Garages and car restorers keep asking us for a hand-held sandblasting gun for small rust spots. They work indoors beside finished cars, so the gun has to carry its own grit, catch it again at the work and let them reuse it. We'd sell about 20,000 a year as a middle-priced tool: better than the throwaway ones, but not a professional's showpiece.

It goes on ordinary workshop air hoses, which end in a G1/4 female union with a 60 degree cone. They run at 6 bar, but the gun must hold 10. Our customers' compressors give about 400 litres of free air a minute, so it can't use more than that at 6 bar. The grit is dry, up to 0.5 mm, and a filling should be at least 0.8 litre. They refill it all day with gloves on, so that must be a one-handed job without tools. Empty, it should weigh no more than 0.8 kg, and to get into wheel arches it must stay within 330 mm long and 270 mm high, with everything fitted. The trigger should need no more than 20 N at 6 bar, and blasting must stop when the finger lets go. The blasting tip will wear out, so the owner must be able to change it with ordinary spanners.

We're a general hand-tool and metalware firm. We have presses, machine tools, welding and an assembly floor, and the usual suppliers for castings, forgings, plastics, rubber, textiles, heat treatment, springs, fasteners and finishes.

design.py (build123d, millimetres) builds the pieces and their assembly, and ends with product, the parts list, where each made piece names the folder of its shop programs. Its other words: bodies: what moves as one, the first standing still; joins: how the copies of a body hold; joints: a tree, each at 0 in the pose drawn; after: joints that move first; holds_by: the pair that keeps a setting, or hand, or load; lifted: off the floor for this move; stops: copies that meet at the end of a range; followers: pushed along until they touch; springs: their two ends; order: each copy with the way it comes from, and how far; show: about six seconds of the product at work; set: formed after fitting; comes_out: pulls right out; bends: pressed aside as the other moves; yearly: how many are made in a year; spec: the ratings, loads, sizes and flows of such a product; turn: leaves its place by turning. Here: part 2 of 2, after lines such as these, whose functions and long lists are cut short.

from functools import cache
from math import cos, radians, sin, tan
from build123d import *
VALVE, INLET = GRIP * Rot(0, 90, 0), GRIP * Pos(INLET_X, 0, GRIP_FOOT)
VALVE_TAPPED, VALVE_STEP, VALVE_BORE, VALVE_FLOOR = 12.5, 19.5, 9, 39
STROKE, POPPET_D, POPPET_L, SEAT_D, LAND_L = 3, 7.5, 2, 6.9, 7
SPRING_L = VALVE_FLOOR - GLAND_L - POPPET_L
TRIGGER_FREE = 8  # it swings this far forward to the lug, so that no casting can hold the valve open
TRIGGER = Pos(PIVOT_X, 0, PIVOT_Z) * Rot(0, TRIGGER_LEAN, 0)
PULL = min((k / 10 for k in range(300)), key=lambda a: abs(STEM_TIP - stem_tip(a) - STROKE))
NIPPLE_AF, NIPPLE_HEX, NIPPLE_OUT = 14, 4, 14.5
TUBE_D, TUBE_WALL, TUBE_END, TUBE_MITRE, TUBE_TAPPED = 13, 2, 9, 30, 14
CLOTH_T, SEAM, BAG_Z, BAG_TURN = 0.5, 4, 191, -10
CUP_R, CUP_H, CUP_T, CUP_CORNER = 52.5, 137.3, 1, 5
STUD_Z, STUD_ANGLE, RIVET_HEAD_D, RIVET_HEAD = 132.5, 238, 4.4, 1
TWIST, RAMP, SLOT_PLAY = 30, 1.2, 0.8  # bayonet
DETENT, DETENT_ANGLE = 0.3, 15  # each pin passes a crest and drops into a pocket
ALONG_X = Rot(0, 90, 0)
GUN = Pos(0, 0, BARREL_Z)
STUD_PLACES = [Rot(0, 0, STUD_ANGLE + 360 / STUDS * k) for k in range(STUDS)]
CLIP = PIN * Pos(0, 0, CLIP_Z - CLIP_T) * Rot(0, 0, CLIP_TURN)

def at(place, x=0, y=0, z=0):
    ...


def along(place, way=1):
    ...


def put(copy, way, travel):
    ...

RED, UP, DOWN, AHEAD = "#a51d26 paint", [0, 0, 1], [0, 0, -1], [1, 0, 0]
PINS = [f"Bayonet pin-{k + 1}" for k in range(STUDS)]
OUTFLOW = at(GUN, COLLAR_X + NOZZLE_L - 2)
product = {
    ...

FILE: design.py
    "bodies": {"gun": ["Body-1"], "trigger": ["Trigger-1"], "valve": ["Valve stem-1", "Stem ring-1", "Poppet ring-1"], "cup": ["Cup-1", *PINS]},

    "joins": [*([pin, "Cup-1", "stake"] for pin in PINS), ["Feed stem-1", "Lid-1", "press"], ["Vent screen-1", "Lid-1", "glue"], ["Lid gasket-1", "Lid-1", "glue"],
              ["Bag panel-1", "Bag panel-2", "sew"], ["Cuff-1", "Bag panel-1", "sew"], ["Cuff-1", "Bag panel-2", "sew"],
              ["Bag panel-1", "Shroud-1", "clamp"], ["Bag panel-2", "Shroud-1", "clamp"],  # the stretched cuff squeezes the cloth onto the outlet, behind its bead
              *([copy, "Body-1", "glue"] for copy in ("Feed spigot-1", "Air jet-1", "Inlet nipple-1"))],  # screwed in with anaerobic sealant, which also locks them
    "joints": [
        {"name": "trigger", "type": "hinge", "on": "gun", "moves": "trigger", "at": at(GUN * TRIGGER), "axis": [0, 1, 0], "range": [-TRIGGER_FREE, PULL], "holds_by": "hand"},
        {"name": "valve", "type": "slide", "on": "gun", "moves": "valve", "at": at(GUN * VALVE), "axis": along(VALVE, -1), "range": [0, STROKE]},
        # The cup is pushed up into its gasket, so that the pins clear their crests, and twisted until they drop out of the slots
        {"name": "bayonet", "type": "turn-slide", "on": "gun", "moves": "cup", "at": [0, 0, STUD_Z], "axis": DOWN, "range": {"slide": [-DETENT, CUP_H], "turn": [0, TWIST]},
         "after": {"bayonet.slide": -DETENT, "bayonet.turn": TWIST}, "comes_out": True, "lifted": True, "holds_by": [PINS[0], "Lid-1"]},
    ],
    "bends": [["Lid gasket-1", "Cup-1"]],
    "followers": [{"joint": "valve", "between": ["Valve stem-1", "Trigger-1"], "toward": -1}],
    "stops": [{"joint": "valve", "at": 0, "between": ["Valve stem-1", "Valve gland-1"]}, {"joint": "valve", "at": STROKE, "between": ["Valve stem-1", "Body-1"]},
              {"joint": "trigger", "at": -TRIGGER_FREE, "between": ["Trigger-1", "Body-1"]}, {"joint": "bayonet.turn", "at": 0, "between": ["Bayonet pin-1", "Lid-1"]}],
    "springs": [{"copy": "Valve spring-1", "from": ["gun", at(GUN * VALVE, z=-VALVE_FLOOR)], "to": ["valve", at(GUN * VALVE, z=SPRING_L - VALVE_FLOOR)]}],
    # Tightened in N m: jet and stem nut 4; gland and lock nut 5; union nut 9; holder 10; spigot 12; nipple 15
    "order": [
        {"put": ["Body-1"]},
        put("Feed spigot-1", DOWN, 15),
        put("Air jet-1", AHEAD, 50),
        {"group": "poppet", "steps": [{"put": ["Valve stem-1"]}, put("Poppet ring-1", along(VALVE), 45), put("Stem ring-1", along(VALVE), 25)]},
        {"group": "cartridge", "steps": [{"put": ["Valve gland-1"]}, put("Gland ring-1", along(VALVE, -1), 25), put("Nose ring-1", along(VALVE, -1), 5), put("@poppet", along(VALVE, -1), 45)]},
        put("Valve spring-1", along(VALVE), 45),
        put("@cartridge", along(VALVE), 40),
        put("Trigger-1", along(VALVE), 25),
        put("Pivot pin-1", [0, 1, 0], 20),
        put("E-clip-1", along(CLIP * ALONG_X, -1), 10),
        put("Inlet nipple-1", along(INLET, -1), 20),
        put("Blast nozzle-1", AHEAD, 25),
        put("Nozzle holder-1", AHEAD, 75),
        put("Lock nut-1", AHEAD, 55),
        put("Shroud-1", AHEAD, 50),
        {"group": "feed", "steps": [{"put": ["Feed stem-1"]}, put("Union nut-1", DOWN, 75), put("Stem collar-1", DOWN, 60), put("Lid-1", DOWN, 55), put("Stem nut-1", DOWN, 25),
                                    put("Vent screen-1", DOWN, 20), put("Pickup tube-1", DOWN, 20), put("Lid gasket-1", DOWN, 140)]},
        put("@feed", DOWN, 15),
        {"group": "bag", "steps": [{"put": ["Bag panel-1"]}, put("Bag panel-2", at(Rot(0, 0, BAG_TURN), y=-1), 30), put("Cuff-1", UP, 25)]},
        put("@bag", DOWN, 30),
        {"group": "pinned cup", "steps": [{"put": ["Cup-1"]}, *(put(pin, at(place, x=-1), 10) for pin, place in zip(PINS, STUD_PLACES))]},
        {"put": ["@pinned cup"], "path": [[0, 0, DETENT], [0, 0, -140]], "turn": {"at": [0, 0, STUD_Z], "axis": DOWN, "angle": TWIST}},
    ],
    "show": [{"move": {"bayonet.slide": -DETENT}, "seconds": 0.2}, {"move": {"bayonet.turn": TWIST}, "seconds": 0.7}, {"move": {"bayonet.turn": 0}, "seconds": 0.7}, {"move": {"bayonet.slide": 0}, "seconds": 0.2},
             *2 * [{"move": {"trigger": PULL}, "seconds": 1.2}, {"move": {"trigger": 0}, "seconds": 1}]],
    "spec": {
        "mates": [["Inlet nipple-1", "G1/4"]],
        "work": [{"drive": "trigger", "by": "finger", "out": "valve", "travel": STROKE, "newtons": 14}],
        "loads": [{"in": "Body-1", "bar": 10}],
        "flows": [{"of": "air", "bar": 6, "in": at(GUN * INLET, z=-NIPPLE_HEX), "out": OUTFLOW, "open": {"trigger": PULL}, "shut": {"trigger": 0}, "bore": 2.3},
                  {"of": "grit", "in": [0, 0, 2 * TUBE_END], "out": OUTFLOW, "bore": 5}],
    },
}
